We're building a four-wheeled outdoor rover with a six-axis industrial arm, for crews who clear contaminated industrial ground. Today people in suits walk in to lift sample crates and work valves; I want a machine to do it with an attendant watching from a distance. The first five have to be with pilot customers next season, then about 20 a year. It should carry 20 kg at the wrist, gripper included, with the centre of mass up to 100 mm ahead of the tool face and 100 mm off its axis. The wrist must reach 1.6 m from the arm's turning axis. It must also hold the tool face half a metre off the ground, 0.6 m out from the rover's side. Customers' grippers fit ISO 9409-1-50-7-M6. We want to service the arm ourselves for years, so it's our own design around drives we can buy.

Sites have 1.6 m gates, 3 m doors (arm parked) and lanes 3.2 m wide where it has to turn round. It must fit a 2.8 m trailer bed and stay under 1,700 kg. I need 6 km/h, a 20 % grass slope, 250 mm under the belly, and four hours at an average 3 kW from a 51.2 V battery, which suits our chargers. The battery must come out on site with the arm left on. It never has to drive and use the arm at once. It works in rain and dust, so IP54. Anyone on either side must be able to stop it, and so must the attendant from afar, to PL d.

Aim for €90,000 a machine in parts and labour. A steel fabrication and machine shop builds it, with two fitters and a crane that lifts 500 kg. No single part may need a tool dearer than €10,000.

---

**What 1.5 tonnes and a stretched arm demand**

My mass budget is 1,400 kg, but adding up the pieces gives nearer 1,520 kg. With the payload I size for 1,540 kg, or 15.1 kN. On a 20 % grass slope, with rolling resistance at 8 % of weight, the wheels must push 15.1 × (0.196 + 0.08) = 4.2 kN.

The arm's worst case is stretched out level. I estimate 36 kg for the link, 37 kg for the forearm with its motors and 17 kg for the wrist. The shoulder then holds (36 × 0.39 + 37 × 0.9 + 17 × 1.5 + 20 × 1.93) × 9.81 = 1,090 N m.

**Turning round in a 3.2 m lane**

Steered wheels are gentler on the ground. With the same 1,500 wheelbase, all four wheels steering and 30° of lock at the inner ones, the outer corner still sweeps a circle of about 5.7 m. So the wheels stay straight and the two sides run at different speeds. The machine then turns within its own diagonal, √(1,426² + 2,480²) = 2,860 mm.

The price is scrubbing. At a friction of 0.7 each tyre grips with 0.7 × 15.1 / 4 = 2.6 kN. Drive and sideways scrub share that grip as wheelbase and track, so each wheel must push 2.6 × 1.5 / √(1.5² + 1.08²) = 2.1 kN, or about 1,050 N m. Each wheel has a 48 V, 10 N m motor and a bought 80:1 planetary hub with its own taper roller bearings. Together they give 680 N m rated and 1,700 N m peak. Climbing takes 4.2 × 0.49 / 4 = 0.51 kN m a wheel, inside the rating; turning on the spot uses the peak range for a few seconds. At 36 rpm the 980 tyres run at 6.6 km/h. There is no suspension: at this speed the tyres do that work.

**A closed box that carries the arm**

A tube frame would carry the loads too, but every electrical unit would then need its own sealed cabinet. A welded box of S355 sheet, 5 to 8 thick and 720 wide, is frame and cabinet in one.

The arm stands in the middle. Over the front axle it would reach further ahead, but its 250 kg would put 125 kg more on the front wheels, and the work is at the sides. Its pedestal is bolted with eight M12 through the closed deck into two crossmembers. These rest on the bulkheads, so tilting loads go into upright sheets and not into the 6 mm deck.

Each axle housing is turned from S355 and held by eight M12 through the 8 mm side and a 10 mm doubler. With two wheels carrying everything and a factor of two for bumps, the moment at the flange is 15.1 × 0.198 = 3.0 kN m. A skid turn adds up to 1.3 kN m. The worst of the eight bolts sees 4 × 4.3 / (8 × 0.21) ≈ 10 kN, well below its preload.

**Over the fender and down**

The arm's foot is 1,020 up, and with the link upright the top is at 2,560. A pedestal half a metre taller would lift the link further clear of the fender, but with the link upright it would not pass a 3 m door. The low one stays, and the controller's workspace limits guard the nose and hull.

With the link 20° below level, the elbow is 893 out from the turning axis and 1,273 up. The wrist, 653 up, then reaches 893 + √(873² − 620²) = 1,508. That is 795 beyond the fender, and the link passes about 120 above the fender's edge.

**Six axes from drives we can buy**

- **A1** has a load to hold only on a slope, about 250 N m at 20 %. It has 980 N m from a 9.5 N m motor through a spur stage and a hollow cycloidal reducer, 139:1 in all.
- **A2** holds 1,090 N m against 1,300 rated. Its motor turns 2 × 81 = 162:1, and its 12 N m brake holds 1,940 N m.
- **A3** needs (20 × 1.15 + 17 × 0.72 + 37 × 0.1) × 9.81 = 380 N m and has 500, through 126:1.
- **A4 and A5** carry the load at √(253² + 100²) = 272 mm, so 53 N m plus the hand. They have 99 and 78 N m from strain wave reducers.
- **A6** needs 20 × 9.81 × 0.1 = 20 N m and has 33.

The reducers bring their own main bearings, so the castings need spigot seats and screw rings for them, not large bearing bores.

**Shapes without dear tools**

Column, link, forearm, wrist body and hand are sand cast in A356. A pattern is meant to fit the €10,000 limit, which quotes have yet to show; a pressure die does not. The link is a closed section with walls of about 14. At its upper cable slot, the shoulder's full peak of 3,400 N m gives roughly 3.4 × 10⁶ × 82 / (13.5 × 10⁶) = 21 MPa. Doubled for the notch, that is about half of the 80 at which A356 yields even as cast, so casting practice sets the walls and not strength. The base is cast iron, because weight there costs the arm's drives nothing.

Panels are laser cut and folded. The middle length of the fender is symmetrical, so one part serves both sides. Covers of complicated shape are printed in PA12.

**Four hours, and never both at once**

A bought 51.2 V, 300 Ah pack holds 15.4 kWh. Using 80 % of it gives 12.3 / 3 = 4.1 h. The wheels can draw 280 A and the arm 255 A, through a 12 kVA inverter. Both together would exceed the 400 A main fuse, so the safety controller frees only one at a time.

The pack lies low under the pedestal and slides out through a side door between the wheels. Two fans at the tail draw air in through the nose and filters.

**Leads through turning joints**

Twelve leads rise through the hollow of A1, with a slack loop in the base to take ±185° of twist. A 40 mm hose guards the eight that go on past shoulder and elbow. It wants a 120 radius; I estimate 136 and 122 at the tightest, so the elbow's bend isn't shown yet. It has to be worked out over all of A3, and the hose bracket moved if it comes out tighter. The wrist's leads run through the hollow of A4.

**Stopping it**

Each fender has a stop button, and the attendant carries a radio stop. All three are wired in two channels to a safety controller. It ramps the drives down, and after 0.6 s drops the contactors, the drives' torque and the brakes' supply. At full speed the rover covers at most 1.85 × 0.6 = 1.1 m in that time.

The lidar and camera at the nose are not safety devices, so the attendant is essential, and whoever reaches for a fender's stop button stands within the arm's reach. The attendant's sender therefore has a switch, read by the safety controller in two channels, that has to be held for wheels or arm to move. Letting go ramps them down and after 0.6 s drops their torque and sets the brakes, while the contactors stay in. Holding it again starts no motion by itself. This takes a dearer radio set and keeps one hand busy.

**Building and mending it**

The hull is welded and painted, then takes axles, drives, battery, shelves, pedestal, nose, fenders and wheels. The arm is built aside and craned on as one piece of about 250 kg, onto a round and a diamond pin and four M16. The fender skirts are cut out over the wheels, so a wheel slides off sideways.

**Check against the brief**

- **Payload 20 kg at the stated offset:** met as a static load on every axis by the sums above; fast moves with it are to be tested.
- **Reach:** met, 160 + 780 + 873 = 1,813 mm to the wrist centre.
- **Side work:** met, 795 mm out.
- **Tool face:** met, ISO 9409-1-50-7-M6.
- **Gate, trailer, door:** met at 1,426, 2,480 and 2,560 mm.
- **Turning lane:** met, 2.86 m on flat ground.
- **Mass:** met at about 1,520 kg, to be weighed.
- **Speed and slope:** met by calculation, 6.6 km/h and 680 N m against 510.
- **Ground clearance:** met, 307 mm under the bolt heads.
- **Four hours at 3 kW, 51.2 V:** met by a new pack with 4.1 h. Once it has lost over 2 % of its capacity, 80 % of it no longer lasts, so a larger pack, or a deeper discharge that its supplier allows, has to be settled before release.
- **Battery out with the arm on:** met, through the side door; at 135 kg it needs a lift table.
- **Own service of the arm:** the drives are bought and screwed in, with oil plugs and mastering marks on the castings; how long reducers, belts and leads last is still to be worked out.
- **IP54:** to be tested.
- **Stops to PL d:** the safety controller and radio stop are rated for it; the whole chain is to be assessed, and letting go of the sender's switch is to be tested.
- **Crane:** met by estimate, 250 kg for the arm and 350 kg for the empty hull, which then stays on stands until its wheels are on.
- **Tools:** the patterns are chosen to stay under €10,000; not costed.
- **First five next season:** to be tested against the suppliers' lead times; no part waits for a die.
- **Cost and 20 a year:** not costed; drives, castings and the two fitters' hours have to be added up. Straight wheels, sand patterns, bought drives and the shared fender part serve it.

One weak spot has to go before release. The shoulder's buffers stop an overrun at jog speed, not a runaway. The need for stops that hold at full speed is missed, and the model that follows doesn't have them yet. Before the castings' patterns are ordered, these stops, the elbow's with the same buffers and A1's bare steel lever must be sized for full speed with 20 kg on the stretched arm. The energy that each has to take up, the buffers' stroke and the force on lugs and castings have to be worked out. This may cost some travel; the first arm has to prove them.

A4, A5 and A6 have no end stops in the model, which is open too. A runaway could tear the wrist's leads or drive the hand into its fork, so A4 and A5 need stops, or limits watched to PL d. Whether grippers' hoses call for one on A6 has to be asked.

Tipping is remote on level ground: the stretched arm and its load give 110 kg × (1.17 − 0.54) m = 69 kg m about the wheels' line, against 1,430 × 0.54 = 772. Across a 20 % slope, with the rest's centre taken as high as the deck, it is 110 × (0.63 + 0.2 × 1.54) = 103 against 1,430 × (0.54 − 0.2 × 0.88) = 521.

design.py (build123d, millimetres) builds the pieces and their assembly, and ends with product, the parts list, where each made piece names the folder of its shop programs. Its other words: bodies: what moves as one, the first standing still; joins: how the copies of a body hold; joints: a tree, each at 0 in the pose drawn; couples: gears, screws, belts and cables; followers: pushed along until they touch; rolls: how it runs on the floor; cables: drawn only; order: each copy with the way it comes from, and how far; show: about six seconds of the product at work; along: threaded on before the wire is fixed; pushed: stays until it is moved on; yearly: how many are made in a year; spec: the ratings, loads, sizes and flows of such a product; drives: what moves each axis; tools: tool points with their payload. Part 1 of 5:

FILE: design.py
"""Four-wheeled skid-steer rover with a six-axis 20 kg industrial arm. x is across, -y is forward, z is up."""

import functools
import math
from bisect import bisect
from itertools import accumulate

from build123d import *


# ---------------------------------------------------------------- the arm's axes
FOOT_Z = 1020                           # mounting face over the floor
A2_Y, A2_Z = -160, 520                  # shoulder from the foot
LINK = 780                              # shoulder to elbow
A4_Z, FOREARM = 150, 860                # elbow to wrist centre, up and forward
HAND = 153                              # wrist centre to the tool face
ARM_DIP, WRIST_ROLL = 4.5, 9

# ---------------------------------------------------------------- base, from the foot
FOOT_W, FOOT_L, FOOT_T = 374, 430, 25
DRUM_R, DRUM_H, DRUM_WALL = 184, 283, 12
LIP_R, LIP_Z = 189, 255
TABLE_Z, TABLE_T = 235, 22              # the web that carries the A1 reducer
BOX_Y, BOX_Z, BOX_W, BOX_H = 225, 128, 230, 160     # connector box
FOOT_BOLTS, FOOT_PINS, FOOT_SEAT = (155, 185), (100, 195), 19
PIN_SHANK = 10                          # of the shouldered locating pins
RIM_SEAL = (348, 8)                     # its seat in the rim
LOOP_R, LOOP_CLAMP_Z = 130, 70          # the leads' slack loop for A1, and the ledge that their clamp hangs under

# ---------------------------------------------------------------- column, from the foot
DISC_R, DISC_Z, DISC_T = 193, 285, 27
GEARCASE_R, GEARCASE_Z = 117, 395
A1_MOTOR_Z, A1_MOTOR_ANGLE = 460, 49
A1_GEAR_Z = 345
SHOULDER_R, SHOULDER_X = 138, (-57, 33)
A2_MOTOR_X, A2_MOTOR_ANGLE = 68, -43
A2_GEAR_X, STEM_FLOOR = -18, -25
A2_STOP_R, A2_STOPS = 145, (-86.6, -33.4)       # angles from straight back
A2_HORN, A2_HORN_X = (70, 30), -116
STOP_Y, STOP_Z, STOP_SWING = -195, 328, 44      # trailing stop of A1
STOP_LEVER, STOP_LUG_R = (25, 71, 12), 212      # width, length and thickness; the lugs that it bears on
CLAMP_PAD, CLAMP_TURN = (-148, 85, 330), 30     # the hose leaves the column to the left, turned so far back
HOSE_LOOP_Y = 470                       # room for the shoulder's hose to bend on three diameters over all of A2
CABLE_TUBE_D, CABLE_TUBE_L = 50, 176
# power and resolver lead of each motor: diameter, and place in the bundle
LEADS = {"A1": ((10, 14, 5), (7, 9, 13)), "A2": ((10, 14, -6), (7, 8, -14)), "A3": ((9, -7, 7), (6, 1, 10)), "A4": ((8, -7, -7), (6, 0, -10)),
         "A5": ((6, 3.5, 3.4), (4, -11, 0)), "A6": ((6, 3.5, -3.4), (4, -4, 0))}

# ---------------------------------------------------------------- link, from the shoulder: z, outer x, inner x, half depth, fullness
LINK_ROWS = [(-103, -156, -127, 12, 4), (-97, -159, -127, 35, 4), (-80, -167, -126, 65, 4), (-45, -183, -125, 93, 4), (0, -199, -124, 103, 4),
             (78, -222, -124, 101, 4), (160, -241, -129, 94, 4), (280, -254, -133, 86, 4), (400, -258, -135, 80, 4), (520, -254, -134, 76, 4),
             (605, -246, -132, 73, 4), (685, -232, -129, 71, 4), (780, -202, -127, 69, 4), (815, -187, -127, 59, 4), (838, -175, -127, 37, 4), (848, -170, -127, 12, 4)]
LINK_ROOM = [(50, -192, -143, 48, 3), (95, -211, -141, 80, 3.6), (160, -227, -143, 80, 4), (280, -240, -147, 72, 4), (400, -244, -149, 66, 4),
             (520, -240, -148, 62, 4), (605, -232, -146, 59, 4), (685, -218, -146, 56, 3.8), (750, -193, -154, 30, 3)]
# hub: z, face x, radius, pocket diameter, pocket floor x, pilot diameter
LINK_HUBS = ((0, -102, 98, 156, -127, 80), (LINK, -125, 64, 106, -145, 50))
LINK_LUGS = ((136, -92, -105, 40), (668, -82, -96, 28))     # z, tip x, buffer x, width
LOAD_RINGS, LOAD_RING_T = {"A2": (151, 106), "A3": (101, 63)}, 4        # hardened rings under the hubs' screw heads
LINK_CLAMPS = ((-183, 103, 150), (-186, 80, 650))   # pads for the hose clamps
LINK_SLOTS = ((-192, 79, 275), (-192, 68, 550))     # cable slots, in the middle of the wall
SLOT, SLOT_SEAL = (114, 40), (113, 39, 12)

# ---------------------------------------------------------------- arm, from the elbow: y, bottom, top, half width, fullness
ARM_FRONT, ARM_BACK = -516, 130
ARM_ROWS = [(ARM_FRONT, 79, 221, 71, 2), (-484, 81, 219, 69, 2), (-440, 88, 212, 62, 2), (-340, 96, 204, 54, 2), (-200, 92, 207, 56, 2.2),
            (-90, 80, 211, 59, 2.5), (-30, 76, 213, 60, 2.7), (30, 66, 213, 60, 3), (80, 54, 211, 60, 3.2), (ARM_BACK, 42, 209, 59, 3.5)]
ARM_ROOM = [(ARM_FRONT - 40, 99, 201, 51, 2), (-470, 99, 201, 51, 2), (-430, 98, 202, 52, 2), (-340, 104, 196, 46, 2), (-200, 100, 199, 48, 2.2),
            (-90, 90, 203, 51, 2.5), (-30, 87, 204, 51, 2.7), (30, 78, 201, 49, 3), (100, 62, 195, 44, 3), (ARM_BACK + 40, 54, 191, 42, 3)]
ELBOW_R, ELBOW_X = 90, (-62, -12)
A3_MOTOR_X = 23
A3_STOP_R, A3_STOP_ANGLE = 109, 161.5   # from straight back
ARM_CLAMP, BRACKET_T = (-65, -410, A4_Z), 6      # so far forward that the hose clears the link and bends on three diameters over all of A3
ARM_EYES = ((-220, 219), (-70, 224), (85, 223))     # lifting eyes
A4_PLATE_T, A4_GEAR_Y = 16, 108
A4_WALL_Y = (72, 86)                    # the wall that closes the A4 gearcase

# ---------------------------------------------------------------- wrist, from its centre
CHEEK_R, CHEEK_REAR = 58, 51
CHEEK_X, FORK = (-64, 82), 45
WRIST_BACK, NECK_R = 320, 56
A5_MOTOR_Y, A6_MOTOR_Y = 135, 200
COVER_H, COVER_END = 22, 242
ROOT_Y = 101                            # seat of the cap in the fork's root
SWING_R, SWING_X, NOSE_R, NOSE_Y = 46, (-42, 32), 46.5, -97
MITRE = (1.5, 24, 34)                   # module, teeth, mounting distance
BELT_PITCH, BELT_W = 5, 9               # HTD 5M

# ---------------------------------------------------------------- gears and bought drives
SPUR = {"A1": (2, 24, 91, 20), "A2": (2, 22, 44, 20), "A4": (1.5, 32, 48, 14)}     # module, pinion, wheel, width
BACKLASH = 0.1
# servomotor: square, length, pilot, bolt circle, screw, shaft, shaft length, rotor diameter, stack length
MOTORS = {"main": (125, 226, 110, 145, 8, 22, 50, 72, 120), "elbow": (110, 161, 95, 115, 8, 19, 40, 60, 85),
          "roll": (80, 150, 70, 90, 6, 19, 35, 44, 70), "wrist": (60, 124, 50, 70, 4, 12, 17, 32, 55)}
MOTOR_FLANGE = 12
PINION_BEARING, JOURNAL_Z = (35, 55, 10), 39        # 6907, which carries the A1 and A2 pinions next to their teeth
SHAFT_SEALS = {"A1": (CABLE_TUBE_D, 65, 8), "A4": (38, 52, 7)}      # DIN 3760
# screw rings: circle, count, thread, and the first one's angle where it is not half a step
RINGS = {"A1 case": (230, 12, 10), "A1 output": (160, 12, 12), "A1 gear": (77, 6, 6), "A2 case": (240, 20, 8), "A2 output": (130, 12, 12),
         "A3 case": (146, 16, 6), "A3 output": (84, 12, 10), "A4 case": (128, 12, 5), "A4 output": (56, 8, 8), "A5 case": (96, 10, 5, 0),
         "A5 output": (42, 8, 8), "A6 case": (82, 8, 5), "A6 output": (22, 6, 5), "trunnion": (66, 6, 4), "bearing cap": (89, 6, 4),
         "axle": (210, 8, 12), "hub": (96, 8, 12), "wheel motor": (215, 4, 12), "wheel": (205, 6, 16)}
EMPTY = {"A5 output": (3, 4)}           # places of a ring that are left for the A6 mitre gear

# ---------------------------------------------------------------- rover
WHEEL_R, TYRE_W, TRACK, WHEELBASE = 490, 300, 1080, 1500
TYRE_GROOVES, GROOVE_W, GROOVE_DEPTH = 44, 18, 24
HULL_X, HULL_Y, HULL_Z, DECK_Z = 360, 1020, 320, 880
WALL_T, FLOOR_T, DECK_T, BULKHEAD_T = 8, 6, 6, 5
BULKHEAD_Y, CROSSMEMBER = 265, (50, 25)
SHELF_Y, SHELF_Z, SHELF, SHELF_T = 645, 609, 560, 6
RAIL, RAIL_SPAN = (30, 20), 510
AXLE_D, AXLE_X = 150, (320, 425)
DOUBLER, AXLE_WEB_T = (270, 300, 10), 6                     # inside the hull at each axle, between two webs that tie left to right
HUB_FACE = 560
PEDESTAL_FOOT, PEDESTAL_TOP = (640, 564, 15), (370, 430, 20)      # the foot lies on the closed deck, over the crossmembers
PEDESTAL_DRAINS = (90, 120)                                 # under the arm's base
RIB_X, RIB_T, WEB_Y, WEB_T = 118, 12, 190, 10
NOSE_T, PANEL_T, COVER_T = 3, 2, 3
GASKET_T, GASKET_GAP, SPACER_D = 3, 2, 12       # foam, and the spacers that leave it squeezed by a third
NOSE_LINE = [(-985, 883), (-1110, 883), (-1190, 815), (-1100, 368), (-1030, 311), (-975, 311)]     # y, z outside
NOSE_HALF = (360, 238, 208)             # half width at the top, the lower crease and the bottom
NOSE_WAIST = 714                        # where it begins to narrow
HATCH = ((239, 612), (183, 422))        # half width and height at its top and bottom
BEZEL, BEZEL_Z = (166, 74), 731
LIDAR_Y, LIDAR_Z, LIDAR_TILT, LIDAR_W = -1070, 928, 35, 77
FENDER_X, FENDER_Z, SKIRT_Z = (344, 713), 1140, 948
CAP_LINE = ((-1120, FENDER_Z), (-1200, 850))        # y, z
CAP_KNEE, CAP_LIP = 483, 34
FENDER_Y = (-620, 500, 985)             # the hood's end, a seam, the tail's end
FENDER_FLOOR_Z = 1015
ARCH_Z, ARCH_HALF = 995, 250            # the skirts are cut out so that the wheels slide off
LID, LID_AT, LID_T, LID_GAP = (294, 360), (491, -820), 6, 8
LOCKER = (594, 330, 950, 1010)          # rear compartment: width, front, back, top

# ---------------------------------------------------------------- standard sizes
PITCH = {3: 0.5, 4: 0.7, 5: 0.8, 6: 1, 8: 1.25, 10: 1.5, 12: 1.75, 16: 2, 20: 2.5}
TAP_DRILL = {3: 2.5, 4: 3.3, 5: 4.2, 6: 5, 8: 6.8, 10: 8.5, 12: 10.2, 16: 14}
CLEAR = {3: 3.4, 4: 4.5, 5: 5.5, 6: 6.6, 8: 9, 10: 11, 12: 13.5, 16: 17.5}
CAP_HEAD = {3: 5.5, 4: 7, 5: 8.5, 6: 10, 8: 13, 10: 16, 12: 18, 16: 24}             # ISO 4762
BUTTON_HEAD = {4: 7.6, 5: 9.5, 6: 10.5, 8: 14, 12: 21}                              # ISO 7380
CLINCH = {5: (6.4, 8.7, 2), 6: (8.7, 11, 4)}                                        # shank, body, height
STANDOFF = {3: 4.2, 5: 7.1}                                                         # self-clinching
KEY = {19: (6, 12.3), 22: (6, 13.8), 25: (8, 15.8), 28: (8, 17.3)}                  # DIN 6885: width, keyway from the axis
PLAY, WIDE_PLAY = 0.04, 0.14            # off the spigot of a located part, to 150 across and over
PRESS = 0.01                            # off the seat of a ball bearing
DRAFT = 1.5
MARK = (3, 2)                           # a drilled mastering mark

X, Y, Z = Vector(1, 0, 0), Vector(0, 1, 0), Vector(0, 0, 1)
ABOVE, BELOW = (Align.CENTER, Align.CENTER, Align.MIN), (Align.CENTER, Align.CENTER, Align.MAX)
CUT = Mode.SUBTRACT


# ================================================================ places and features
def at(point, way=Z):
    """A place on a face that looks along way."""
    return Plane(origin=point, x_dir=Y if abs(Vector(way).X) > 0.9 else X, z_dir=way).location


def polar(radius, angle):
    return radius * math.cos(math.radians(angle)), radius * math.sin(math.radians(angle))


def spots(place, points):
    return [place * Pos(u, v) for u, v in points]


def circle_of(place, diameter, count, start=None):
    start = 180 / count if start is None else start
    return spots(place, [polar(diameter / 2, start + 360 * k / count) for k in range(count)])


def ring(name, place=Pos()):
    diameter, count, _, *start = RINGS[name]
    return circle_of(place, diameter, count, *start)


def screwed(name, place):
    """The places of a ring that take a screw."""
    return [spot for k, spot in enumerate(ring(name, place)) if k not in EMPTY.get(name, ())]


def radial(x, radius, angle):
    """A place that looks away from the x axis, at an angle from straight back."""
    return Pos(x, 0, 0) * Rot(angle - 90, 0, 0) * Pos(0, 0, radius)


def corners(u, v):
    return [(-u, -v), (u, -v), (u, v), (-u, v)]


def lifted(places, height):
    return [place * Pos(0, 0, height) for place in places]


def outline(points, radius=0, only=None):
    """A polygon; radius rounds all its corners, or only the numbered ones."""
    with BuildSketch(mode=Mode.PRIVATE) as sketch:
        area = sum(a[0] * b[1] - a[1] * b[0] for a, b in zip(points, [*points[1:], points[0]]))
        Polygon(*(points if area > 0 else points[::-1]), align=None)
        if radius:
            fillet([v for v in sketch.vertices() if only is None or any(math.dist((v.X, v.Y), points[k]) < 1e-4 for k in only)], radius)
    return sketch.sketch


def panel(width, height, radius=0, centre=(0, 0)):
    return outline([(centre[0] + u, centre[1] + v) for u, v in corners(width / 2, height / 2)], radius)


def disc(diameter, centre=(0, 0)):
    return Sketch([Face(Wire.make_circle(diameter / 2, Plane(origin=(*centre, 0))))])


def oblong(length, width, centre=(0, 0), angle=0):
    with BuildSketch(mode=Mode.PRIVATE) as sketch:
        with Locations(centre):
            SlotOverall(length, width, rotation=angle)
    return sketch.sketch


def pad(sketch, place, height, mode=Mode.ADD, taper=0):
    """Extrudes a sketch from a place."""
    extrude(place * sketch, height, dir=Plane(place).z_dir, taper=taper, mode=mode)


def block(x, y, z, mode=Mode.ADD):
    with Locations((min(x), min(y), min(z))):
        Box(abs(x[1] - x[0]), abs(y[1] - y[0]), abs(z[1] - z[0]), align=Align.MIN, mode=mode)


def turned(profile, place=Pos(), mode=Mode.ADD):
    """Revolves points (radius, height) about the place's z."""
    plane = Plane(place)
    revolve(place * Plane.XZ.location * outline(profile), Axis(plane.origin, plane.z_dir), mode=mode)


def stepped(steps, bore=0):
    """The profile of a shaft from (diameter, from, to)."""
    rim = [(d / 2, z) for d, low, high in steps for z in (low, high)]
    return [(bore / 2, steps[0][1]), *rim, (bore / 2, steps[-1][2])]


def posts(places, diameter, height):
    with Locations(*places):
        Cylinder(diameter / 2, height, align=ABOVE)


def holes(places, diameter, depth):
    with Locations(*places):
        Cylinder(diameter / 2, depth, align=BELOW, mode=CUT)


def pointed(places, diameter, depth):
    """Blind holes that end in the drill's point."""
    for place in places:
        turned([(0, 0), (diameter / 2, 0), (diameter / 2, -depth), (0, -depth - 0.3 * diameter)], place, CUT)


def tapped(places, thread, depth):
    """Blind threads; the drill goes four pitches deeper."""
    holes(places, thread, depth)
    holes(places, TAP_DRILL[thread], depth + 4 * PITCH[thread])


def seat(place, diameter, depth, lead=0.5):
    """A bore with a lead-in."""
    r = diameter / 2
    turned([(0, 0), (r + lead, 0), (r, -lead), (r, -depth), (0, -depth)], place, CUT)


def keyway(shaft, low, high, mode=CUT):
    """A keyway toward +x, or the key that fills it."""
    width, top = KEY[shaft]
    slack = 0 if mode == CUT else 0.01
    block((0, top - 30 * slack), (slack - width / 2, width / 2 - slack), (low, high), mode)


def bend(place, a, b, angle, thickness):
    """Folds a sheet down from its edge a to b (metal on the left, outer face on the place) at an inner radius of one and a half thicknesses.
    Gives the place of the flange: x runs from a to b, and the flange lies at -y."""
    start, run = Vector(*a), Vector(*b) - Vector(*a)
    edge = place * Plane(origin=start, x_dir=run, z_dir=Z).location
    centre = -2.5 * thickness if angle > 0 else 1.5 * thickness
    line = Plane(edge * Pos(0, 0, centre))
    strip = edge * Plane.XZ.location * outline([(0, 0), (run.length, 0), (run.length, -thickness), (0, -thickness)])
    revolve(strip, Axis(line.origin, line.x_dir * math.copysign(1, angle)), abs(angle))
    return edge * Pos(0, 0, centre) * Rot(angle, 0, 0) * Pos(0, 0, -centre)


def setback(angle, thickness):
    """What a bend takes from each outer face."""
    return (2.5 if angle > 0 else 1.5) * thickness * math.tan(math.radians(abs(angle) / 2))


def sheet(place, points, thickness, radius=0, only=None):
    pad(outline(points, radius, only), place, -thickness)


def section(s, a0, a1, half, n, slope):
    """A rounded outline at s: a0 to a1 in the parting and half to each side, where it leans in by the draft. n: 2 an ellipse, 6 nearly square."""
    middle, wide, edges = (a0 + a1) / 2, (a1 - a0) / 2, []
    for high in (half, -half):
        lean = min(slope * half, 0.6 * wide)
        turns = [k * math.pi / 400 for k in range(401)]
        rise = [abs(math.sin(t)) ** (2 / n) if 0 < k < 400 else 0 for k, t in enumerate(turns)]
        fine = [Vector(s, middle + (wide - lean * r) * math.copysign(abs(math.cos(t)) ** (2 / n), math.cos(t)), high * r) for t, r in zip(turns, rise)]
        run = [0, *accumulate((b - a).length for a, b in zip(fine, fine[1:]))]
        marks = [(bisect(run, d := run[-1] * k / 12) - 1, d) for k in range(1, 12)]
        points = [fine[0], *(fine[i] + (fine[i + 1] - fine[i]) * ((d - run[i]) / (run[i + 1] - run[i])) for i, d in marks), fine[-1]]
        ways = [Vector(0, -lean, way * high).normalized() * (run[-1] / 12) for way in (1, -1)]
        edges.append(Edge.make_spline(points, ways, parameters=list(range(13)), scale=False))
    return Wire(edges)


def even(rows, count):
    """Rows at even steps, on curves that pass through the given ones and never overshoot them."""
    steps = [math.hypot(b[0] - a[0], max(abs(v - u) for u, v in zip(a[1:4], b[1:4]))) for a, b in zip(rows, rows[1:])]
    rates = [[(v - u) / h for u, v in zip(a, b)] for a, b, h in zip(rows, rows[1:], steps)]
    slopes = [rates[0], *([2 * p * q / (p + q) if p * q > 0 else 0 for p, q in zip(a, b)] for a, b in zip(rates, rates[1:])), rates[-1]]
    out = []
    for i in range(count):
        s, k = i * sum(steps) / (count - 1), 0
        while k < len(steps) - 1 and s > steps[k]:
            s, k = s - steps[k], k + 1
        t, h = s / steps[k], steps[k]
        out.append([(1 + 2 * t) * (1 - t) ** 2 * a + t * (1 - t) ** 2 * h * p + t * t * (3 - 2 * t) * b + t * t * (t - 1) * h * q
                    for a, b, p, q in zip(rows[k], rows[k + 1], slopes[k], slopes[k + 1])])
    return out


def skin(rows, along, across, count=24):
    """A smooth cast body through rows; its parting lies in the plane of along and across."""
    plane, rows = Plane(origin=(0, 0, 0), x_dir=along, z_dir=along.cross(across)), even(rows, count)
    near = [(rows[max(k - 1, 0)], rows[min(k + 1, count - 1)]) for k in range(count)]
    steep = [min(math.hypot(1, max(abs(b[1] - a[1]), abs(b[2] - a[2])) / (b[0] - a[0])), 4) for a, b in near]
    return Solid.make_loft([plane * section(*row, math.tan(math.radians(DRAFT)) * s) for row, s in zip(rows, steep)])


def drafted(height):
    return height * math.tan(math.radians(DRAFT))


def flank(module, teeth, backlash):
    """One side of an involute tooth from root to tip, as radius and angle."""
    pitch, pressure = module * teeth / 2, math.radians(20)
    base, root, tip = pitch * math.cos(pressure), pitch - 1.25 * module, pitch + module
    half = (math.pi * module / 2 - backlash) / (2 * pitch) + math.tan(pressure) - pressure
    low = max(base, root + 0.3 * module)
    radii = [low + (tip - low) * (k / 4) ** 1.3 for k in range(5)]
    points = [(r, math.degrees(half - math.tan(roll := math.acos(base / r)) + roll)) for r in radii]
    return [(root, points[0][1] + math.degrees(min(teeth / 180, 0.25) * module / root)), *points]


def toothed(module, teeth):
    """A spur gear's outline, with a tooth on +x."""
    side, edges = flank(module, teeth, BACKLASH), []
    for k in range(teeth):
        mid = 360 * k / teeth
        up, down = [Vector(polar(r, mid - a)) for r, a in side], [Vector(polar(r, mid + a)) for r, a in side[::-1]]
        following = Vector(polar(side[0][0], mid + 360 / teeth - side[0][1]))
        edges += [Edge.make_line(*up[:2]), Edge.make_spline(up[1:]), Edge.make_three_point_arc(up[-1], polar(side[-1][0], mid), down[0]),
                  Edge.make_spline(down[:-1]), Edge.make_line(*down[-2:]), Edge.make_line(down[-1], following)]
    return Sketch([Face(Wire(edges))])


def centres(axis):
    module, pinion, wheel, _ = SPUR[axis]
    return module * (pinion + wheel) / 2


def motor_screws(kind, place=Pos()):
    return circle_of(place, MOTORS[kind][3], 4)


# ================================================================ the arm's castings
A1_MOTOR = at((*polar(centres("A1"), A1_MOTOR_ANGLE), A1_MOTOR_Z))
A2_OFFSET = polar(centres("A2"), A2_MOTOR_ANGLE)
A2_MOTOR = at((A2_MOTOR_X, A2_Y + A2_OFFSET[0], A2_Z + A2_OFFSET[1]), X)
A2_FACE = at((SHOULDER_X[0], A2_Y, A2_Z), -X)
A3_FACE, A3_MOTOR = at((ELBOW_X[0], 0, 0), -X), at((A3_MOTOR_X, 0, 0), X)
A4_FACE, A4_PLATE = at((0, ARM_FRONT, A4_Z), -Y), at((0, ARM_BACK, A4_Z), Y)
A4_PLATE_SCREWS, A4_PLATE_PINS = [(-50, 60), (50, 60), (-50, -10), (50, -10), (0, -51)], [(-50, 25), (50, 25)]
BOX_FACE, BOX_SCREWS = at((0, BOX_Y, BOX_Z), Y), [*corners(BOX_W / 2 - 12, 50), (0, 11 - BOX_H / 2), (0, BOX_H / 2 - 11)]
BASE_EARTH = at((-40, FOOT_L / 2, 11), Y)
CLAMP_SCREWS = [(-29, 0), (29, 0)]
BASE_CLAMP = at((-LOOP_R, 0, LOOP_CLAMP_Z), -Z)
COLUMN_CLAMP = at(CLAMP_PAD) * Rot(0, 0, 90 - CLAMP_TURN)
LINK_CLAMP = [at(point, Y) for point in LINK_CLAMPS]
ELBOW_CLAMP = at(ARM_CLAMP, -X)
LINK_HOLES = [at((-100, y - 7, z + 11), X) for _, y, z in LINK_CLAMPS] + [at((-100, 0, -127), X)]      # for cable ties and the mastering cartridge
ARM_HOLES = [at((10, y, z), X) for y, z in (*ARM_EYES, (-80, 60))]       # the last is for a cable tie
ARM_GAUGE = at((ELBOW_X[0] + 12, 0, -ELBOW_R - 20), X)      # for the mastering cartridge
LINK_COVER_SCREWS = [(0, -14), (0, 14)]
A5_FACE, CAP_FACE = at((CHEEK_X[1] - 14, 0, 0), X), at((CHEEK_X[0], 0, 0), -X)
WRIST_MOTORS = [at((CHEEK_X[1], A5_MOTOR_Y, 0), X), at((CHEEK_X[0], A6_MOTOR_Y, 0), -X)]
WRIST_SIDES = [at((CHEEK_X[1], 0, 0), X), CAP_FACE]
PLATE_SCREWS = corners(18, 40)
COVER_SCREWS = [[(72, -43), (72, 43), (205, -42), (205, 42)], [(72, -43), (72, 43), (150, -42), (150, 42)]]
PLUG_WINDOWS = [side * Pos(y, 0) for side, y in zip(WRIST_SIDES, (A6_MOTOR_Y, A5_MOTOR_Y))]      # each faces the plugs of the motor that comes in from the other side
STOP_FACE = at((0, STOP_Y, STOP_Z), -Y)
DRAINS = circle_of(Pos(0, 0, TABLE_Z + 1), 290, 8)
COLUMN_HOLES = spots(Pos(0, 0, DISC_Z + DISC_T + 10), [polar(178, a) for a in (-55, -20, 100, 122, 190, 226)])       # for fixtures and the transport lock
STEM_HOLE = at((STEM_FLOOR, -140, 345), X)                                                      # for the lifting shackle
OIL_PLUGS = spots(at((SHOULDER_X[1], A2_Y, A2_Z), X), [polar(74, a) for a in (70, 180, 235)])   # fill, level and drain of the A2 gearcase
A1_FILL, A1_DRAIN = Pos(-40, 65, GEARCASE_Z + 0.5), at((-164, 0, DISC_Z + DISC_T + 11), -X)     # the A1 gearcase is filled to the middle of the teeth
A3_PLUGS = [radial(-27, ELBOW_R - 1, angle) for angle in (-15, -60)]                            # fill and drain
A4_PLUGS = [(s * 22, -34) for s in (-1, 1)]                                                     # on the motor plate: fill and vent, and drain with the forearm raised
A4_ACCESS = at((65, ARM_FRONT + 50, A4_Z), X)                                                   # to the set screw of the A4 shaft
MITRE_PLUG = radial(-10, SWING_R - 0.5, 0)                                                      # grease for the mitre gears
GAUGE_ANGLES = (225, 130)
GAUGES = [radial(56, CHEEK_R, angle) for angle in GAUGE_ANGLES]     # mastering gauges under and over the right cheek
# Each axis is mastered by lining up its marks, which picks the motor's turn; the resolver gives the angle within it. A2's faces the hole in the link's lug,
# A3 has a lug and the link's hole, A5's face the gauges' notches and A6's the flange's pin hole
MARKS = {"Base": [at((-LIP_R, 0, DRUM_H - 7), -X)],
         "Column": [at((-DISC_R, 0, DISC_Z + 13), -X), at((A2_HORN_X, A2_Y, A2_Z - A2_STOP_R), -X)],
         "Arm": [at((0, ARM_FRONT + 6, ARM_ROWS[0][1]), -Z)],
         "Wrist body": [at((0, WRIST_BACK - 7, -NECK_R), -Z)],
         "Swing housing": [*(radial(SWING_X[1] - 5, SWING_R, angle) for angle in GAUGE_ANGLES), Pos(0, NOSE_Y + 4, NOSE_R)]}


def marks(name):
    pointed(lifted(MARKS[name], 0.5), MARK[0], MARK[1] + 0.5)


@functools.cache
def base_skin():
    lean = drafted(FOOT_L / 2)
    with BuildPart() as base:
        plan = [(s * (FOOT_W / 2 - lean * abs(v) / (FOOT_L / 2)), s * v) for s in (1, -1) for v in (-FOOT_L / 2, 0, FOOT_L / 2)]
        with BuildSketch() as foot:
            add(outline(plan))
            fillet([v for v in foot.vertices() if abs(v.Y) > 1], 20)
        extrude(amount=FOOT_T + lean)
        ridge = [(-FOOT_L / 2 - 1, FOOT_T - lean / 2), (0, FOOT_T + lean / 2), (FOOT_L / 2 + 1, FOOT_T - lean / 2), (FOOT_L / 2 + 1, 60), (-FOOT_L / 2 - 1, 60)]
        pad(outline(ridge), at((-FOOT_W, 0, 0), X), 2 * FOOT_W, CUT)        # draft on the foot
        turned([(0, 0), (DRUM_R, 0), (DRUM_R, LIP_Z - 5), (LIP_R, LIP_Z), (LIP_R, DRUM_H), (0, DRUM_H)])
        pad(panel(BOX_W + 2 * drafted(90), BOX_H + 2 * drafted(90), 18), BOX_FACE * Pos(0, 0, -90), 90, taper=DRAFT)
        pad(panel(18, 60, 4), at((0, DRUM_R - 6, DRUM_H - 33), Y), 32, taper=DRAFT)     # cam for the trailing stop
    return base.part


@functools.cache
def base_room():
    inside, under = DRUM_R - DRUM_WALL, TABLE_Z - TABLE_T
    with BuildPart() as room:
        turned([(0, 0), (inside, 0), (inside, under - 8), (inside - 16, under + 8), (118, under + 8), (102, under), (32, under), (32, TABLE_Z + 6),
                (112, TABLE_Z + 6), (122, TABLE_Z + 1), (inside - 8, TABLE_Z + 1), (inside, TABLE_Z + 9), (inside, DRUM_H), (0, DRUM_H)])
        pad(panel(BOX_W - 46, BOX_H - 42, 12), BOX_FACE, -90)
        pad(panel(100, 36, 8, (-10, 0)), BASE_CLAMP, -22, CUT)      # leaves the clamp's ledge
    return room.part


def make_base():
    with BuildPart() as base:
        add(base_skin())
        add(base_room(), mode=CUT)
        table = at((0, 0, TABLE_Z + 6))
        seat(table, 200, 6)
        holes([table], 70, 40)
        holes(DRAINS, CLEAR[8], 20)
        holes(ring("A1 output", table), CLEAR[12], 40)
        bolts = spots(at((0, 0, FOOT_SEAT)), corners(*FOOT_BOLTS))
        holes(bolts, CLEAR[16], FOOT_SEAT)
        holes(lifted(bolts, 12), 30, 12)
        for s in (-1, 1):
            seat(at((s * FOOT_PINS[0], s * FOOT_PINS[1], 0), -Z), 12, 32, 1)
        holes([Pos(0, 0, DRUM_H)], *RIM_SEAL)
        tapped([*spots(BOX_FACE, BOX_SCREWS), BASE_EARTH, *spots(BASE_CLAMP, CLAMP_SCREWS)], 6, 12)
        marks("Base")
    return base.part


def shoulder_outline():
    """The shoulder housing and its stem, seen along A2."""
    front, back = -DISC_R + 6, A2_Y + SHOULDER_R - 2
    touch = polar(SHOULDER_R, 215)
    with BuildSketch(mode=Mode.PRIVATE) as sketch:
        add(disc(2 * SHOULDER_R, (A2_Y, A2_Z)))
        add(outline([(A2_Y + touch[0] + 0.3, A2_Z + touch[1] + 0.2), (front, DISC_Z + DISC_T), (back, DISC_Z + DISC_T), (back, A2_Z), (A2_Y, A2_Z)]))
    return sketch.sketch


@functools.cache
def column_skin():
    rim = DISC_Z + DISC_T
    with BuildPart() as column:
        turned([(0, DISC_Z), (DISC_R - 2, DISC_Z), (DISC_R, DISC_Z + 6), (DISC_R, rim - 4), (DISC_R - 5, rim), (GEARCASE_R + 10, rim + 16), (GEARCASE_R + 3, rim + 24),
                (GEARCASE_R, GEARCASE_Z - 14), (GEARCASE_R - 4, GEARCASE_Z - 4), (GEARCASE_R - 14, GEARCASE_Z), (0, GEARCASE_Z + 4)])
        with BuildPart() as shoulder:
            for x in SHOULDER_X:
                pad(shoulder_outline(), at((0, 0, 0), X), x, taper=DRAFT)
            for side, radius in ((0, 5), (-1, 14)):
                fillet([e for e in shoulder.faces().sort_by(Axis.X)[side].edges() if e.center().Z > rim + 5], radius)
        for angle in A2_STOPS:
            y, z = polar(A2_STOP_R, angle)
            for x in (A2_HORN_X, 16):
                pad(oblong(*A2_HORN, (A2_Y + y, A2_Z + z), angle + 90), at((0, 0, 0), X), x, taper=1.8)
        with BuildPart():       # lugs of the trailing stop
            for x in (-80, 80):
                pad(panel(60, DISC_T - 4, 4, (25 - STOP_LUG_R, DISC_Z + DISC_T / 2 + 0.5)), at((0, 0, 0), X), x, taper=DRAFT)
            Cylinder(STOP_LUG_R, A2_Z, align=ABOVE, mode=Mode.INTERSECT)
        pad(disc(26, (A2_Y - 30, A2_Z + SHOULDER_R - 34)), at((0, 0, 0), X), SHOULDER_X[1] + 10, taper=DRAFT)      # bosses on the housing's side and brow
        turned([(0, -10), (14, -10), (12, 13), (9, 16), (0, 16)], Pos(0, A2_Y, A2_Z) * radial(0, SHOULDER_R, 120))
        pad(disc(22), A1_DRAIN * Pos(0, 0, -54), 54, taper=DRAFT)
        square = MOTORS["main"][0]
        pad(panel(square + 8, square + 8, 16), A2_MOTOR * Pos(0, 0, -A2_MOTOR_X), A2_MOTOR_X, taper=DRAFT)
        tower = A1_MOTOR.position
        side = panel(square + 4, A1_MOTOR_Z - rim + 21, 6, (tower.Y, (A1_MOTOR_Z + rim - 7) / 2))
        with BuildPart():
            pad(side, at((0, 0, 0), X), tower.X + square / 2 - 2, taper=DRAFT)
            pad(side, at((0, 0, 0), X), -8, taper=DRAFT)
            turned([(0, 0), (DISC_R - 6, 0), (DISC_R - 6, rim + 16), (DISC_R + 12, rim + 108), (DISC_R + 12, A2_Z), (0, A2_Z)], mode=Mode.INTERSECT)
        pad(panel(84, 36, 5, (CLAMP_PAD[1], CLAMP_PAD[2] - 11)), at((0, 0, 0), X), CLAMP_PAD[0] - 26, taper=DRAFT)
    return column.part


@functools.cache
def column_room():
    with BuildPart() as room:
        turned([(0, DISC_Z), (101, DISC_Z), (101, GEARCASE_Z - 26), (93, GEARCASE_Z - 18), (19, GEARCASE_Z - 18), (19, GEARCASE_Z + 4), (0, GEARCASE_Z + 4)])
        turned([(0, 0), (44, 0), (44, -60), (23, -66), (23, -82), (44, -88), (44, -126), (34, -136), (0, -136)], A1_MOTOR)
        pad(outline([(-36, 366), (-36, 482), (-54, 482), (-62, 444), (-84, 420), (-116, 410), (-116, 340), (-90, 340)], 6), at((-31, 0, 0), X), 54)     # hollow of the stem
    return room.part


def shoulder_room():
    depth = SHOULDER_X[1] - SHOULDER_X[0] - 15
    with BuildPart() as room:
        turned([(0, 0), (96.5, 0), (94, 6 - depth), (88, -depth), (0, -depth)], A2_FACE)
        turned([(0, 0), (44, 0), (44, -28), (23, -34), (23, -58), (0, -58)], A2_MOTOR)
    return room.part


def stem_pocket():
    return extrude(at((STEM_FLOOR, 0, 0), X) * outline([(-184, 348), (-166, 348), (-158, 324), (-120, 324), (-128, 404), (-226, 404)], 6), 110, taper=DRAFT, mode=Mode.PRIVATE)


def stop_pocket():
    """The lever swings in it until its edge lies along a flank."""
    neck, half = 28, (STOP_LEVER[0] / 2 + 0.2) / math.cos(math.radians(STOP_SWING))
    lean = math.tan(math.radians(STOP_SWING))
    side = [(half + 66 * lean, -66), (neck, (half - neck) / lean), (neck, 32)]
    return outline([*side, *((-u, v) for u, v in side[::-1])], 9)


def motor_pad():
    return panel(160, 150, 10, (-8, 0))


def clamp_pad():
    return panel(110, 60, 10, (0, 8))


PINION_SEATS = {"A1": 88, "A2": 56}     # how far the bearing's seat is bored below the motor's flange


def make_column():
    with BuildPart() as column:
        add(column_skin())
        add(column_room(), mode=CUT)
        add([shoulder_room(), stem_pocket()], mode=CUT)
        under = at((0, 0, DISC_Z), -Z)
        seat(under, 210, 27, 1)
        tapped(ring("A1 case", under), 10, 21)
        holes([under], CABLE_TUBE_D + 0.1, GEARCASE_Z - 4 - DISC_Z)
        holes([under], 44, GEARCASE_Z + 6 - DISC_Z)
        pad(motor_pad(), A1_MOTOR, 20, CUT)
        seat(A1_MOTOR, MOTORS["main"][2], 4)
        tapped(motor_screws("main", A1_MOTOR), 8, 16)
        pad(clamp_pad(), COLUMN_CLAMP, 12, CUT)
        tapped(spots(COLUMN_CLAMP, CLAMP_SCREWS), 6, 12)
        seat(A2_FACE, 200, 37, 1)
        tapped(ring("A2 case", A2_FACE), 8, 18)
        seat(A2_MOTOR, MOTORS["main"][2], 4)
        tapped(motor_screws("main", A2_MOTOR), 8, 16)
        pad(stop_pocket(), STOP_FACE, 60, CUT)
        tapped([STOP_FACE], 10, 18)
        holes(COLUMN_HOLES, CLEAR[8], DISC_T + 10)
        pointed([at((hole.position.X, hole.position.Y, DISC_Z), -Z) for hole in COLUMN_HOLES], 14, 8)
        holes([STEM_HOLE], CLEAR[8], STEM_FLOOR - SHOULDER_X[0] + 2)
        for motor, depth in zip((A1_MOTOR, A2_MOTOR), PINION_SEATS.values()):
            holes([motor], PINION_BEARING[1] - PRESS, depth)
        holes(OIL_PLUGS, 8, 16)
        holes(lifted([A1_FILL], 2), 8, 22)
        holes([A1_DRAIN], 8, 12)
        holes([A1_DRAIN], TAP_DRILL[8], 65)
        marks("Column")
    return column.part


@functools.cache
def link_loft():
    return skin(LINK_ROWS, Z, X, 40)


@functools.cache
def link_skin():
    with BuildPart() as link:
        add(link_loft())
        for z, face, radius, *_ in LINK_HUBS:
            posts([at((face, 0, z), -X)], 2 * radius, face + 150)
        for z, tip, _, width in LINK_LUGS:
            for way in (Y, -Y):
                pad(outline([(-145, way.Y * (-z - 17)), (tip, way.Y * (-z - 13)), (tip, way.Y * (13 - z)), (-145, way.Y * (17 - z))], 5), at((0, 0, 0), way), width / 2, taper=DRAFT)
        for way in (Y, -Y):     # mastering lug
            pad(panel(15, 56, 3, (-131, way.Y * 112)), at((0, 0, 0), way), 12, taper=DRAFT)
        for clamp in LINK_CLAMP:
            pad(panel(80, 48, 6), clamp * Pos(0, 0, -clamp.position.Y), clamp.position.Y, taper=DRAFT)
    return link.part


def link_slots():
    return [extrude(at((x, 0, z), Y) * oblong(*SLOT, angle=90), 120, taper=DRAFT, mode=Mode.PRIVATE).solid() for x, _, z in LINK_SLOTS]


@functools.cache
def link_room():
    with BuildPart() as room:
        add(skin(LINK_ROOM, Z, X, 20))
        for z, _, _, pocket, floor, _ in LINK_HUBS:
            posts([at((floor - 3, 0, z), -X)], pocket, 125)
        add(link_slots())
    return room.part


def make_link():
    with BuildPart() as link:
        add(link_skin())
        add(link_room(), mode=CUT)
        for name, (z, face, _, pocket, floor, pilot) in zip(("A2 output", "A3 output"), LINK_HUBS):
            inside = at((floor, 0, z), -X)
            holes(lifted([inside], 4), pocket - 4, 4)
            holes(ring(name, inside), CLEAR[RINGS[name][2]], face - floor)
            holes(spots(inside, LINK_COVER_SCREWS), 5, face - floor)
            seat(at((face, 0, z), X), pilot, 5)
        for z, _, x, width in LINK_LUGS:
            holes([at((x, width / 2, z), Y)], 6, width)
        holes(LINK_HOLES, CLEAR[8], 160)
        for clamp in LINK_CLAMP:
            tapped(spots(clamp, CLAMP_SCREWS), 6, 12)
    return link.part


def elbow_outline():
    """The elbow ring and its neck, seen along A3."""
    with BuildSketch(mode=Mode.PRIVATE) as sketch:
        add(disc(2 * ELBOW_R))
        add(outline([(-ELBOW_R + 1, 0), (ELBOW_R - 1, 0), (ELBOW_R - 1, A4_Z - 8), (-125, A4_Z - 8), (-125, 110)]))
    return sketch.sketch


@functools.cache
def arm_skin():
    square = MOTORS["elbow"][0]
    with BuildPart() as arm:
        add(skin(ARM_ROWS, Y, Z, 30))
        pad(elbow_outline(), at((0, 0, 0), X), ELBOW_X[0], taper=DRAFT)
        pad(panel(square + 4, 170, 14, (0, 85 - square / 2 - 2)), at((0, 0, 0), X), A3_MOTOR_X, taper=DRAFT)
        stop = at((0, *polar(A3_STOP_R, A3_STOP_ANGLE)), -X)
        turned([(0, 0), (20, 0), (17, 108), (13, 112), (0, 112)], stop)
        pad(outline([(-14, 8 - ELBOW_R), (-9, -ELBOW_R - 32), (9, -ELBOW_R - 32), (14, 8 - ELBOW_R)], 5, (1, 2)), at((0, 0, 0), X), ELBOW_X[0], taper=DRAFT)      # mastering lug
        for y, z in ARM_EYES:
            for x in (-8, 8):
                pad(oblong(44, 26, (y, z - 9), 90), at((0, 0, 0), X), x, taper=DRAFT)
        pad(panel(84, 36, 8), ELBOW_CLAMP * Pos(0, 0, ARM_CLAMP[0] + 20), -ARM_CLAMP[0] - 20, taper=DRAFT)
    return arm.part


@functools.cache
def arm_room():
    front, back = A4_WALL_Y
    with BuildPart() as room:
        add(skin(ARM_ROOM, Y, Z, 20))
        turned([(22, 0), (150, 0), (150, back - front), (22, back - front)], at((0, front, A4_Z), Y), CUT)
    return room.part


def elbow_room():
    with BuildPart() as room:
        turned([(0, 0), (61.5, 0), (60.5, -34), (54, -42), (0, -42)], A3_FACE)
    return room.part


def elbow_step():
    """What is milled off the ring round the motor boss."""
    boss = MOTORS["elbow"][0] / 2 + 4
    side = [(boss, -boss), (boss, 40), (110, 40), (110, -135)]
    return outline([*side, *((-u, v) for u, v in side[::-1])], 14)


def lug_relief():
    return panel(60, 50, 10, (0, -ELBOW_R - 26))


def make_arm():
    with BuildPart() as arm:
        add(arm_skin())
        add(arm_room(), mode=CUT)
        add(elbow_room(), mode=CUT)
        pad(elbow_step(), at((ELBOW_X[1], 0, 0), X), 14, CUT)
        pad(lug_relief(), at((ELBOW_X[0] + 12, 0, 0), X), 60, CUT)
        seat(A3_FACE, 130, 24, 1)
        tapped(ring("A3 case", A3_FACE), 6, 14)
        seat(A3_MOTOR, MOTORS["elbow"][2], 4)
        holes([A3_MOTOR], 50, 50)
        tapped(motor_screws("elbow", A3_MOTOR), 8, 16)
        holes(spots(ELBOW_CLAMP, CLAMP_SCREWS), 6, 24)
        holes(ARM_HOLES[:-1], CLEAR[8], 20)
        holes([ARM_HOLES[-1], ARM_GAUGE], CLEAR[8], 74)
        seat(A4_FACE, 110, 33, 1)
        tapped(ring("A4 case", A4_FACE), 5, 13)
        tapped(spots(A4_PLATE, A4_PLATE_SCREWS), 5, 11)
        holes(spots(A4_PLATE, A4_PLATE_PINS), 6, 11)
        wall, (_, seal, width) = at((0, A4_WALL_Y[1], A4_Z), Y), SHAFT_SEALS["A4"]
        seat(wall, seal, width + 1)
        holes(lifted(A3_PLUGS, 2), 8, 36)
        holes(lifted([A4_ACCESS], 4), 8, 22)
        marks("Arm")
    return arm.part


def cheek_outline(end, inset=0):
    """The wrist seen along A5, as far back as end."""
    r, rear = CHEEK_R - inset, CHEEK_REAR - inset
    with BuildSketch(mode=Mode.PRIVATE) as sketch:
        with BuildLine():
            ThreePointArc((0, r), (-r, 0), (0, -r))
            FilletPolyline((0, -r), (end - inset, -rear), (end - inset, rear), (0, r), radius=22 - inset)
        make_face()
    return sketch.sketch


@functools.cache
def wrist_skin():
    left, right = CHEEK_X
    neck = [(215, left + 3, right - 3, 49, 5), (245, left + 3, right - 6, 51, 3.6), (280, -NECK_R - 1, NECK_R + 5, NECK_R - 1, 2.3),
            (305, -NECK_R, NECK_R, NECK_R, 2), (WRIST_BACK, -NECK_R, NECK_R, NECK_R, 2)]
    with BuildPart() as wrist:
        pad(cheek_outline(COVER_END + 2), at((left, 0, 0), X), right - left)
        add(skin(neck, Y, X, 10))
    return wrist.part


@functools.cache
def fork_room():
    """The gap between the cheeks, with a root that lets the hand swing back."""
    high, lean = CHEEK_R + 6, drafted(CHEEK_R + 6)
    with BuildPart() as room:
        pad(outline([(-FORK, 0), (-FORK - lean, -high), (FORK + lean, -high), (FORK, 0), (FORK + lean, high), (-FORK - lean, high)]), at((0, 120, 0), -Y), 190)
        pad(outline([(68, 0), (117, high), (125, high), (125, -high), (117, -high)]), at((-60, 0, 0), X), 120, CUT)
    return room.part


@functools.cache
def wrist_room():
    left, right = CHEEK_X
    with BuildPart() as room:
        pad(panel(right - left - 22, 78, 6, ((left + right) / 2, 0)), at((0, 236, 0), -Y), 133)
        pad(panel(30, 78, 6), at((0, 256, 0), -Y), 30)      # cable way over and under the A6 motor
        turned([(0, 0), (39, 0), (42, 4), (42, 60), (32, 76), (32, 250), (0, 250)], at((0, WRIST_BACK - 14, 0), -Y))
        for motor in WRIST_MOTORS:
            pad(panel(66, 66, 4), motor, -14)
        for diameter, face, depth in ((78, WRIST_SIDES[0], right - FORK), (72, CAP_FACE, -left - FORK)):
            posts([face * Pos(0, 0, -depth)], diameter, depth)
    return room.part


def plug_window():
    return panel(44, 66, 9)


def make_wrist_body():
    with BuildPart() as wrist:
        add(wrist_skin())
        add(fork_room(), mode=CUT)
        add(wrist_room(), mode=CUT)
        back = at((0, WRIST_BACK, 0), Y)
        seat(back, 30, 16)
        holes(ring("A4 output", back), CLEAR[8], 16)
        root = at((0, ROOT_Y, 0), -Y)
        holes(lifted([root], 41), 72, 41)
        holes([root], 69.6, 4)
        seat(WRIST_SIDES[0], 108, 14)
        seat(A5_FACE, 86, 26)
        tapped(ring("A5 case", A5_FACE), 5, 12)
        for window in PLUG_WINDOWS:
            pad(plug_window(), window, -12, CUT)
        seat(CAP_FACE, 80, 22)
        tapped(ring("bearing cap", CAP_FACE), 4, 9)
        for side, motor, screws in zip(WRIST_SIDES, WRIST_MOTORS, COVER_SCREWS):
            tapped(spots(motor, PLATE_SCREWS), 4, 9)
            tapped(spots(side, screws), 4, 9)
        tapped(GAUGES, 4, 8)
        marks("Wrist body")
    return wrist.part


@functools.cache
def swing_skin():
    left, right = SWING_X
    with BuildPart() as swing:
        posts([at((left, 0, 0), X)], 2 * SWING_R, right - left)
        turned([(0, 0), (31, 0), (31, 16), (39, 40), (39, 60), (NOSE_R, 78), (NOSE_R, -NOSE_Y), (0, -NOSE_Y)], at((0, 0, 0), -Y))
    return swing.part


@functools.cache
def swing_room():
    left, right = SWING_X
    with BuildPart() as room:
        posts([at((left, 0, 0), X)], 50, right - left - 13)
        posts([at((0, 0, 0), -Y)], 46, -NOSE_Y)
    return room.part


SWING_FACES = [at((SWING_X[0], 0, 0), -X), at((SWING_X[1], 0, 0), X), at((0, NOSE_Y, 0), -Y)]
SWING_WALL = 10


def make_swing_housing():
    left, right, nose = SWING_FACES
    with BuildPart() as swing:
        add(swing_skin())
        add(swing_room(), mode=CUT)
        holes(lifted([right], 10), 2 * SWING_R + 4, 10)
        seat(left, 56, SWING_X[1] - SWING_X[0] - SWING_WALL)
        tapped(ring("trunnion", left), 4, 9)
        seat(right, 20, SWING_WALL)
        holes(screwed("A5 output", right), CLEAR[8], SWING_WALL)
        seat(nose, 56, 11)
        tapped(ring("A6 case", nose), 5, 12)
        holes(lifted([MITRE_PLUG], 1), 8, 20)
        marks("Swing housing")
    return swing.part

# ================================================================ bought drives
# Reducers, along their axis from the face that the case seats on: (diameter, from, to) of case, output and input; the hollow; the seat of the case's screws;
# the depth of the output's threads. Their teeth, main bearings and lip seals are inside the units
REDUCERS = {
    "A1": ([(210 - WIDE_PLAY, -25, 0), (250, 0, 22), (210, 22, 36)], [(186, -22, -12), (176, -12, 37), (200 - WIDE_PLAY, 37, 50)],
           [(65 - PLAY, -70, -60), (90, -60, -45), (64, -45, 10), (72, 10, 22), (64, 22, 45)], 54, 22, 21),
    "A2": ([(200 - WIDE_PLAY, -35, 0), (256, 0, 25)], [(180, -30, -18), (168, -18, 26), (224, 26, 45), (80 - PLAY, 45, 49)],
           [(24.98, -71, -39), (32, -39, -10), (44, -10, 10), (25, 10, 18)], 0, 25, 23),
    "A3": ([(130 - PLAY, -22, 0), (160, 0, 40)], [(116, -18, -8), (106, -8, 41), (130, 41, 63), (50 - PLAY, 63, 67)],
           [(32, -75, -15), (40, -15, 5), (20, 5, 30)], 0, 33, 18),
    "A4": ([(110 - PLAY, -31, 0), (142, 0, 14)], [(98, -26, -16), (90, -16, 15), (112, 15, 24), (30 - PLAY, 24, 28)],
           [(38, -60, -34), (30, -34, -10), (40, -10, 0)], 19, 14, 19),
    "A5": ([(107, -10, 0), (86 - PLAY, 0, 31)], [(76, 4, 14), (68, 14, 36), (20 - PLAY, 36, 40)], [(11.98, -31, -19), (16, -19, -2), (28, -2, 8)], 0, -10, 12),
    "A6": ([(30, -49, -10), (56 - PLAY, -10, 0), (93, 0, 10), (72, 10, 37)], [(60, 10, 24), (52, 24, 38), (12 - PLAY, 38, 41)],
           [(11.98, -79, -63), (15, -63, -4), (26, -4, 9.5)], 0, 10, 9)}
OUTPUT_FACE = {"A1": 50, "A2": 45, "A3": 63, "A4": 24, "A5": 36, "A6": 38}
FLANGE_PIN, FLANGE_PIN_AT = (6, 14), polar(21, 67.5)        # the dowel that is pressed into the tool flange and slips into the A6 output
# the wheel's planetary hub, from the axle housing outward
HUB_SPINDLE = [(60 - PLAY, -12, 0), (AXLE_D, 0, 26), (110, 26, 50), (124, 50, 72), (110, 72, 120)]
HUB_BODY = [(220, 27, 115), (250, 115, HUB_FACE - AXLE_X[1]), (160.6, HUB_FACE - AXLE_X[1], 150), (150, 150, 222)]
HUB_SUN = [(44, -90, -14), (36, -14, 150), (48, 150, 190)]
WHEEL_MOTOR = (190, 240, 180, 28, 60, 116, 110)     # square, length, pilot, shaft, shaft length, rotor, stack
FLAT = 5                                            # the flat on 12 mm shafts, from the axis
LINER_D, A4_SHAFT = 16, (25, 19)
A4_SHAFT_Y = (ARM_FRONT + 40, A4_GEAR_Y + 4)
A4_FLAT, A4_GRIP = 11.5, 0.03                       # its flats, from the axis, and its interference in the gear
CONNECTORS = {"main": ((-14, 132), (14, 186)), "elbow": ((-14, 92), (14, 128)), "roll": ((-13, 75), (13, 125))}     # power and resolver: across, and from the flange
REAR_PLUGS = (-9, 9)                                # across the back of a wrist motor
PINIONS = {"A1": (22, 34.5, 109, 89, 6), "A2": (22, 34.5, 80, 64, 6), "A4": (19, 36, 34, 25, 5)}    # bore, hub, length, set screw and its thread


def running(steps):
    """The room that a turning part takes in its bearings."""
    for diameter, low, high in steps:
        holes([at((0, 0, high + 0.05))], diameter + 0.06, high - low + 0.1)


def flat_on(low, high):
    block((FLAT, 8), (-8, 8), (low, high), CUT)


def rotor_steps(shaft, reach, rotor, stack, length):
    """Shaft, front bearing, magnets, brake disc, rear bearing and resolver."""
    rear = 26 + stack
    return [(shaft - 0.02, -reach, 0), (shaft + 3, 0, 26), (rotor, 26, rear), (shaft, rear, rear + 12), (0.8 * rotor, rear + 12, rear + 18),
            (shaft, rear + 18, length - 16), (shaft + 10, length - 16, length - 6)]


def make_rotor(kind):
    _, length, _, _, _, shaft, reach, rotor, stack = MOTORS[kind]
    with BuildPart() as part:
        turned(stepped(rotor_steps(shaft, reach, rotor, stack, length)))
        if kind == "wrist":
            flat_on(-reach, -4)
        else:
            keyway(shaft, 2 - reach, -12, Mode.ADD)
    return part.part


def fluted(square, circle, screw):
    """A motor's section, with its corners cut away for the screws."""
    inner = circle / math.sqrt(8) - 0.8 * screw - 1.5
    with BuildSketch(mode=Mode.PRIVATE) as sketch:
        add(panel(square, square))
        for u, v in corners(inner + 20, inner + 20):
            add(panel(40, 40, screw, (u, v)), mode=CUT)
    return sketch.sketch


def plug(kind, k, angled=True):
    """Where the power lead (0) or the resolver lead (1) leaves a motor."""
    if kind == "wrist":
        return at((REAR_PLUGS[k], -12, MOTORS[kind][1] + 14), -Y)
    (y, z), side = CONNECTORS[kind][k], MOTORS[kind][0] / 2
    return at((side + 29, y, z - 26), -Z) if angled else at((side + 14 + 16 * k, y, z), X)


def make_servomotor(kind, angled=True):
    square, length, pilot, circle, screw, shaft, reach, rotor, stack = MOTORS[kind]
    with BuildPart() as motor:
        pad(panel(square, square, square / 12), Pos(), MOTOR_FLANGE)
        pad(fluted(square, circle, screw), Pos(), length)
        posts([Pos(0, 0, -3)], pilot - PLAY, 3)
        holes(motor_screws(kind, Pos(0, 0, MOTOR_FLANGE)), screw if kind == "wrist" else CLEAR[screw], MOTOR_FLANGE)
        if kind == "main":
            turned([(0, 0), (44, 0), (18, 3), (18, 21), (0, 21)], Pos(0, 0, length))
        if kind == "elbow":
            pad(panel(84, 84, 30), Pos(0, 0, length), 35)
            turned([(0, 0), (25, 0), (23, 9), (14, 15), (0, 15)], Pos(0, 0, length + 35))
            for u, v in [(s * square / 2, t * 12) for s in (-1, 1) for t in (-1, 1)] + [(t * 12, s * square / 2) for s in (-1, 1) for t in (-1, 1)]:
                pad(panel(5, 5, 0, (u, v)), Pos(0, 0, MOTOR_FLANGE + 4), 62, CUT)
        if kind == "wrist":
            for u in REAR_PLUGS:
                pad(panel(15, 30, 2, (u, 3)), Pos(0, 0, length), 22)
        for k, (y, z) in enumerate(CONNECTORS.get(kind, ())):
            posts([at((square / 2, y, z), X)], 22, 40 if angled else 14 + 16 * k)
            if angled:
                posts([plug(kind, k) * Pos(0, 0, -34)], 20, 34)
        steps = rotor_steps(shaft, reach, rotor, stack, length)
        running(steps)
        holes([at((0, 0, steps[2][2]))], rotor + 1.6, stack)
    return motor.part


def make_reducer_case(axis):
    case, output, drive, _, screws, _ = REDUCERS[axis]
    thread = RINGS[f"{axis} case"][2]
    with BuildPart() as part:
        turned(stepped(case))
        running(output + drive)
        holes(ring(f"{axis} case", Pos(0, 0, max(screws, 0))), CLEAR[thread], abs(screws))
        if axis == "A3":
            holes(ring("A3 case", Pos(0, 0, case[-1][2])), 11, case[-1][2] - screws)
    return part.part


def make_reducer_output(axis):
    _, output, drive, hollow, _, depth = REDUCERS[axis]
    with BuildPart() as part:
        turned(stepped(output, LINER_D + 0.4 if axis == "A4" else hollow))
        running(drive)
        holes(ring(f"{axis} output", Pos(0, 0, OUTPUT_FACE[axis])), RINGS[f"{axis} output"][2], depth)
        if axis == "A6":
            holes([Pos(*FLANGE_PIN_AT, OUTPUT_FACE[axis])], FLANGE_PIN[0] + PLAY, FLANGE_PIN[1] / 2 + 1)
    return part.part
